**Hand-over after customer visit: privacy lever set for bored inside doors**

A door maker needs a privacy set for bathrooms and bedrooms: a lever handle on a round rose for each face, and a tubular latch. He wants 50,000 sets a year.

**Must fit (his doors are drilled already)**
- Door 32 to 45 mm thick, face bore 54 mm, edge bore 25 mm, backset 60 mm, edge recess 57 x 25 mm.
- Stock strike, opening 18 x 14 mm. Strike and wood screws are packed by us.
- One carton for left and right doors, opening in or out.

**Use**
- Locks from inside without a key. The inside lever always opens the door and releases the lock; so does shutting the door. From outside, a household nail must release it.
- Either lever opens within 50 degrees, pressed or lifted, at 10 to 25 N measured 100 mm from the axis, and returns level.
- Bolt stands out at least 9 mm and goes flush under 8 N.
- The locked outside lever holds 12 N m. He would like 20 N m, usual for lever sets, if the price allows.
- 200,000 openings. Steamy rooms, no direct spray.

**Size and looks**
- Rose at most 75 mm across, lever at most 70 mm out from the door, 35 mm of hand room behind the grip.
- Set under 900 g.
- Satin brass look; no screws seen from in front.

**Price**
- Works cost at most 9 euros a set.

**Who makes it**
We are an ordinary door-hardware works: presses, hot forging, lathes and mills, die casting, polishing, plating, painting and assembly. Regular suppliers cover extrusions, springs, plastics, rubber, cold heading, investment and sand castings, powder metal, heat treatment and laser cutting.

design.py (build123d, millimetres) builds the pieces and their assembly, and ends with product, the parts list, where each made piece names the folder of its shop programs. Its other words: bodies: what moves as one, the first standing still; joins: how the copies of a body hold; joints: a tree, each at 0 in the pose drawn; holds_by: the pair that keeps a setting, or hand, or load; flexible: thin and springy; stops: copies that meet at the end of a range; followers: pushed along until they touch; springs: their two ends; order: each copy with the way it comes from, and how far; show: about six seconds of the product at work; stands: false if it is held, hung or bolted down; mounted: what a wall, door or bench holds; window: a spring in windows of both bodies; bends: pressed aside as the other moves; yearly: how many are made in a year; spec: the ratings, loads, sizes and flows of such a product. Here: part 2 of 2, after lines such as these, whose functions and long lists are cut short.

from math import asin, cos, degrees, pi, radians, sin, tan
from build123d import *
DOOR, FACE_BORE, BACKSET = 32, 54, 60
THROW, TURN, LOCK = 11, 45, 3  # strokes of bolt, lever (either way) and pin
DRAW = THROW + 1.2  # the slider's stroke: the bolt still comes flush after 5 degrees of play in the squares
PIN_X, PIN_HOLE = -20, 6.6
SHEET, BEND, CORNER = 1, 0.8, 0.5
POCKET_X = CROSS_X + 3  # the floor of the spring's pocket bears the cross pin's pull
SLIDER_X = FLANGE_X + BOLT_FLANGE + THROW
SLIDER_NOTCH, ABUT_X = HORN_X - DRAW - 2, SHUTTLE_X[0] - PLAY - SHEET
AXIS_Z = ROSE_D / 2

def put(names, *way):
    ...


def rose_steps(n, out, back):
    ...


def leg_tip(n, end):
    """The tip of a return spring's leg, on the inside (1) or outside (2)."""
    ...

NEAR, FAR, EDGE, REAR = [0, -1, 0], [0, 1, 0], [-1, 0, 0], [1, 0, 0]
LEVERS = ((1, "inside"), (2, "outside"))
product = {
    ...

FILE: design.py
    "joins": [["Cross pin-1", "Bolt-1", "press"], ["Faceplate-1", "Latch plate-1", "stake"], ["E-clip-1", "Shuttle-1", "snap"], *[join for n in (1, 2) for join in (
        [f"Case half-{n}", "Latch plate-1", "stake"], ["Rivet-1", f"Case half-{n}", "stake"],
        [f"Rose cover-{n}", f"O-ring-{n}", "press"], [f"Circlip-{n}", f"Spigot-{n}", "snap"], [f"Bush-{n}", f"Backplate-{n}", "press"],
        [f"Spindle spring-{n}", f"Half spindle-{n}", "press"], [f"Spindle spring-{n}", f"Spigot-{n}", "press"])]],

    "joints": [
        *[{"name": side, "type": "hinge", "on": "frame", "moves": side, "at": [0, 0, AXIS_Z], "axis": FAR, "range": [-TURN, TURN]} for n, side in LEVERS],
        {"name": "draw", "type": "slide", "on": "frame", "moves": "slider", "at": [SLIDER_X, 0, AXIS_Z], "axis": REAR, "range": [0, DRAW]},
        {"name": "close", "type": "slide", "on": "slider", "moves": "bolt", "at": [-BACKSET, 0, AXIS_Z], "axis": REAR, "range": [0, THROW]},
        {"name": "lock", "type": "slide", "on": "frame", "moves": "lock", "at": [PIN_X, 0, AXIS_Z], "axis": FAR, "range": [0, LOCK], "holds_by": ["Detent spring-1", "Shuttle-1"]},
    ],
    "stops": [*[{"joint": side, "at": at, "between": [f"Drive washer-{n}", f"Backplate-{n}"]} for n, side in LEVERS for at in (-TURN, TURN)],
              {"joint": "close", "at": 0, "between": ["Stem-1", "Slider-1"]}, {"joint": "close", "at": THROW, "between": ["Bolt-1", "Slider-1"]},
              {"joint": "lock", "at": 0, "between": ["E-clip-1", "Case half-2"]}, {"joint": "lock", "at": LOCK, "between": ["Shuttle-1", "Case half-2"]}],
    "followers": [{"joint": "draw", "between": ["Slider-1", "Hub-1", "Hub-2"], "toward": -1}],
    "bends": [["Detent spring-1", "Shuttle-1"]],
    "springs": [
        {"copy": "Bolt spring-1", "from": ["bolt", [POCKET_X, 0, AXIS_Z]], "to": ["slider", [SLIDER_X, 0, AXIS_Z]]},
        {"copy": "Slider spring-1", "from": ["slider", [SLIDER_X + SHEET, 0, AXIS_Z]], "to": ["frame", [ABUT_X, 0, AXIS_Z]]},
        *[{"copy": f"Return spring-{n}", "from": ["frame", leg_tip(n, 2 - n)], "to": [side, leg_tip(n, n - 1)], "window": True} for n, side in LEVERS],
    ],
    "order": [
        {"group": "bolt", "steps": [put("Slider-1"), put("Stem-1", REAR, 60), put("Bolt spring-1", EDGE, 30), put("Bolt-1", EDGE, 20), put("Cross pin-1", NEAR, 15),
                                    put("Slider spring-1", REAR, 60), put("Spring plate-1", REAR, 40)]},
        {"group": "lock", "steps": [put("Shuttle-1"), put("Detent spring-1", [0, 0, 1], 10)]},
        put("Case half-2"), put("Rivet-1", NEAR, 20), put("Hub-2", NEAR, 20), put("@bolt", NEAR, 20), put("@lock", NEAR, 25),
        put("Hub-1", NEAR, 20), put("Case half-1", NEAR, 20), put("Latch plate-1", EDGE, 20), put("Faceplate-1", EDGE, 20), put("E-clip-1", REAR, 8),
        {"group": "outside rose", "steps": [*rose_steps(2, FAR, NEAR), put("Post-1, Post-2", NEAR, 10), put("Short screw-1, Short screw-2", FAR, 20)]},
        {"group": "inside rose", "steps": rose_steps(1, NEAR, FAR)},
        put("@outside rose", FAR, 40), put("@inside rose", NEAR, 25), put("Long screw-1, Long screw-2", NEAR, 40),
        put("Rose cover-1", NEAR, 30), put("Rose cover-2", FAR, 30), put("Neck ring-1", NEAR, 20), put("Neck ring-2", FAR, 20),
        put("Lever-1", NEAR, 20), put("Lever-2", FAR, 20),
        put("Grub screw-1, Grub screw-2", REAR, 10), put("Privacy pin-1", NEAR, 28),
    ],
    "show": [{"move": {"outside": TURN}, "seconds": 0.8}, {"move": {"outside": 0}, "seconds": 0.6}, {"move": {"lock": LOCK}, "seconds": 0.6},
             {"move": {"close": 1}, "seconds": 0.1}, {"move": {"close": 6, "lock": 0}, "seconds": 0.4}, {"move": {"close": THROW}, "seconds": 0.4}, {"move": {"close": 0}, "seconds": 0.3},
             {"move": {"lock": LOCK}, "seconds": 0.7}, {"move": {"inside": 3}, "seconds": 0.2}, {"move": {"inside": 19, "lock": 0}, "seconds": 0.6},
             {"move": {"inside": TURN}, "seconds": 0.7}, {"move": {"inside": 0}, "seconds": 0.7}],
    "spec": {"size": [187, 152, 64], "grams": 800,
             "work": [{"drive": side, "by": "hand", "out": "draw", "travel": DRAW} for n, side in LEVERS],
             "loads": [{"joint": side, "newton_metres": 13.6} for n, side in LEVERS]},
    "stands": False,
    "mounted": ["Backplate-1", "Backplate-2", "Latch plate-1"],  # the latch by two wood screws through the faceplate
}
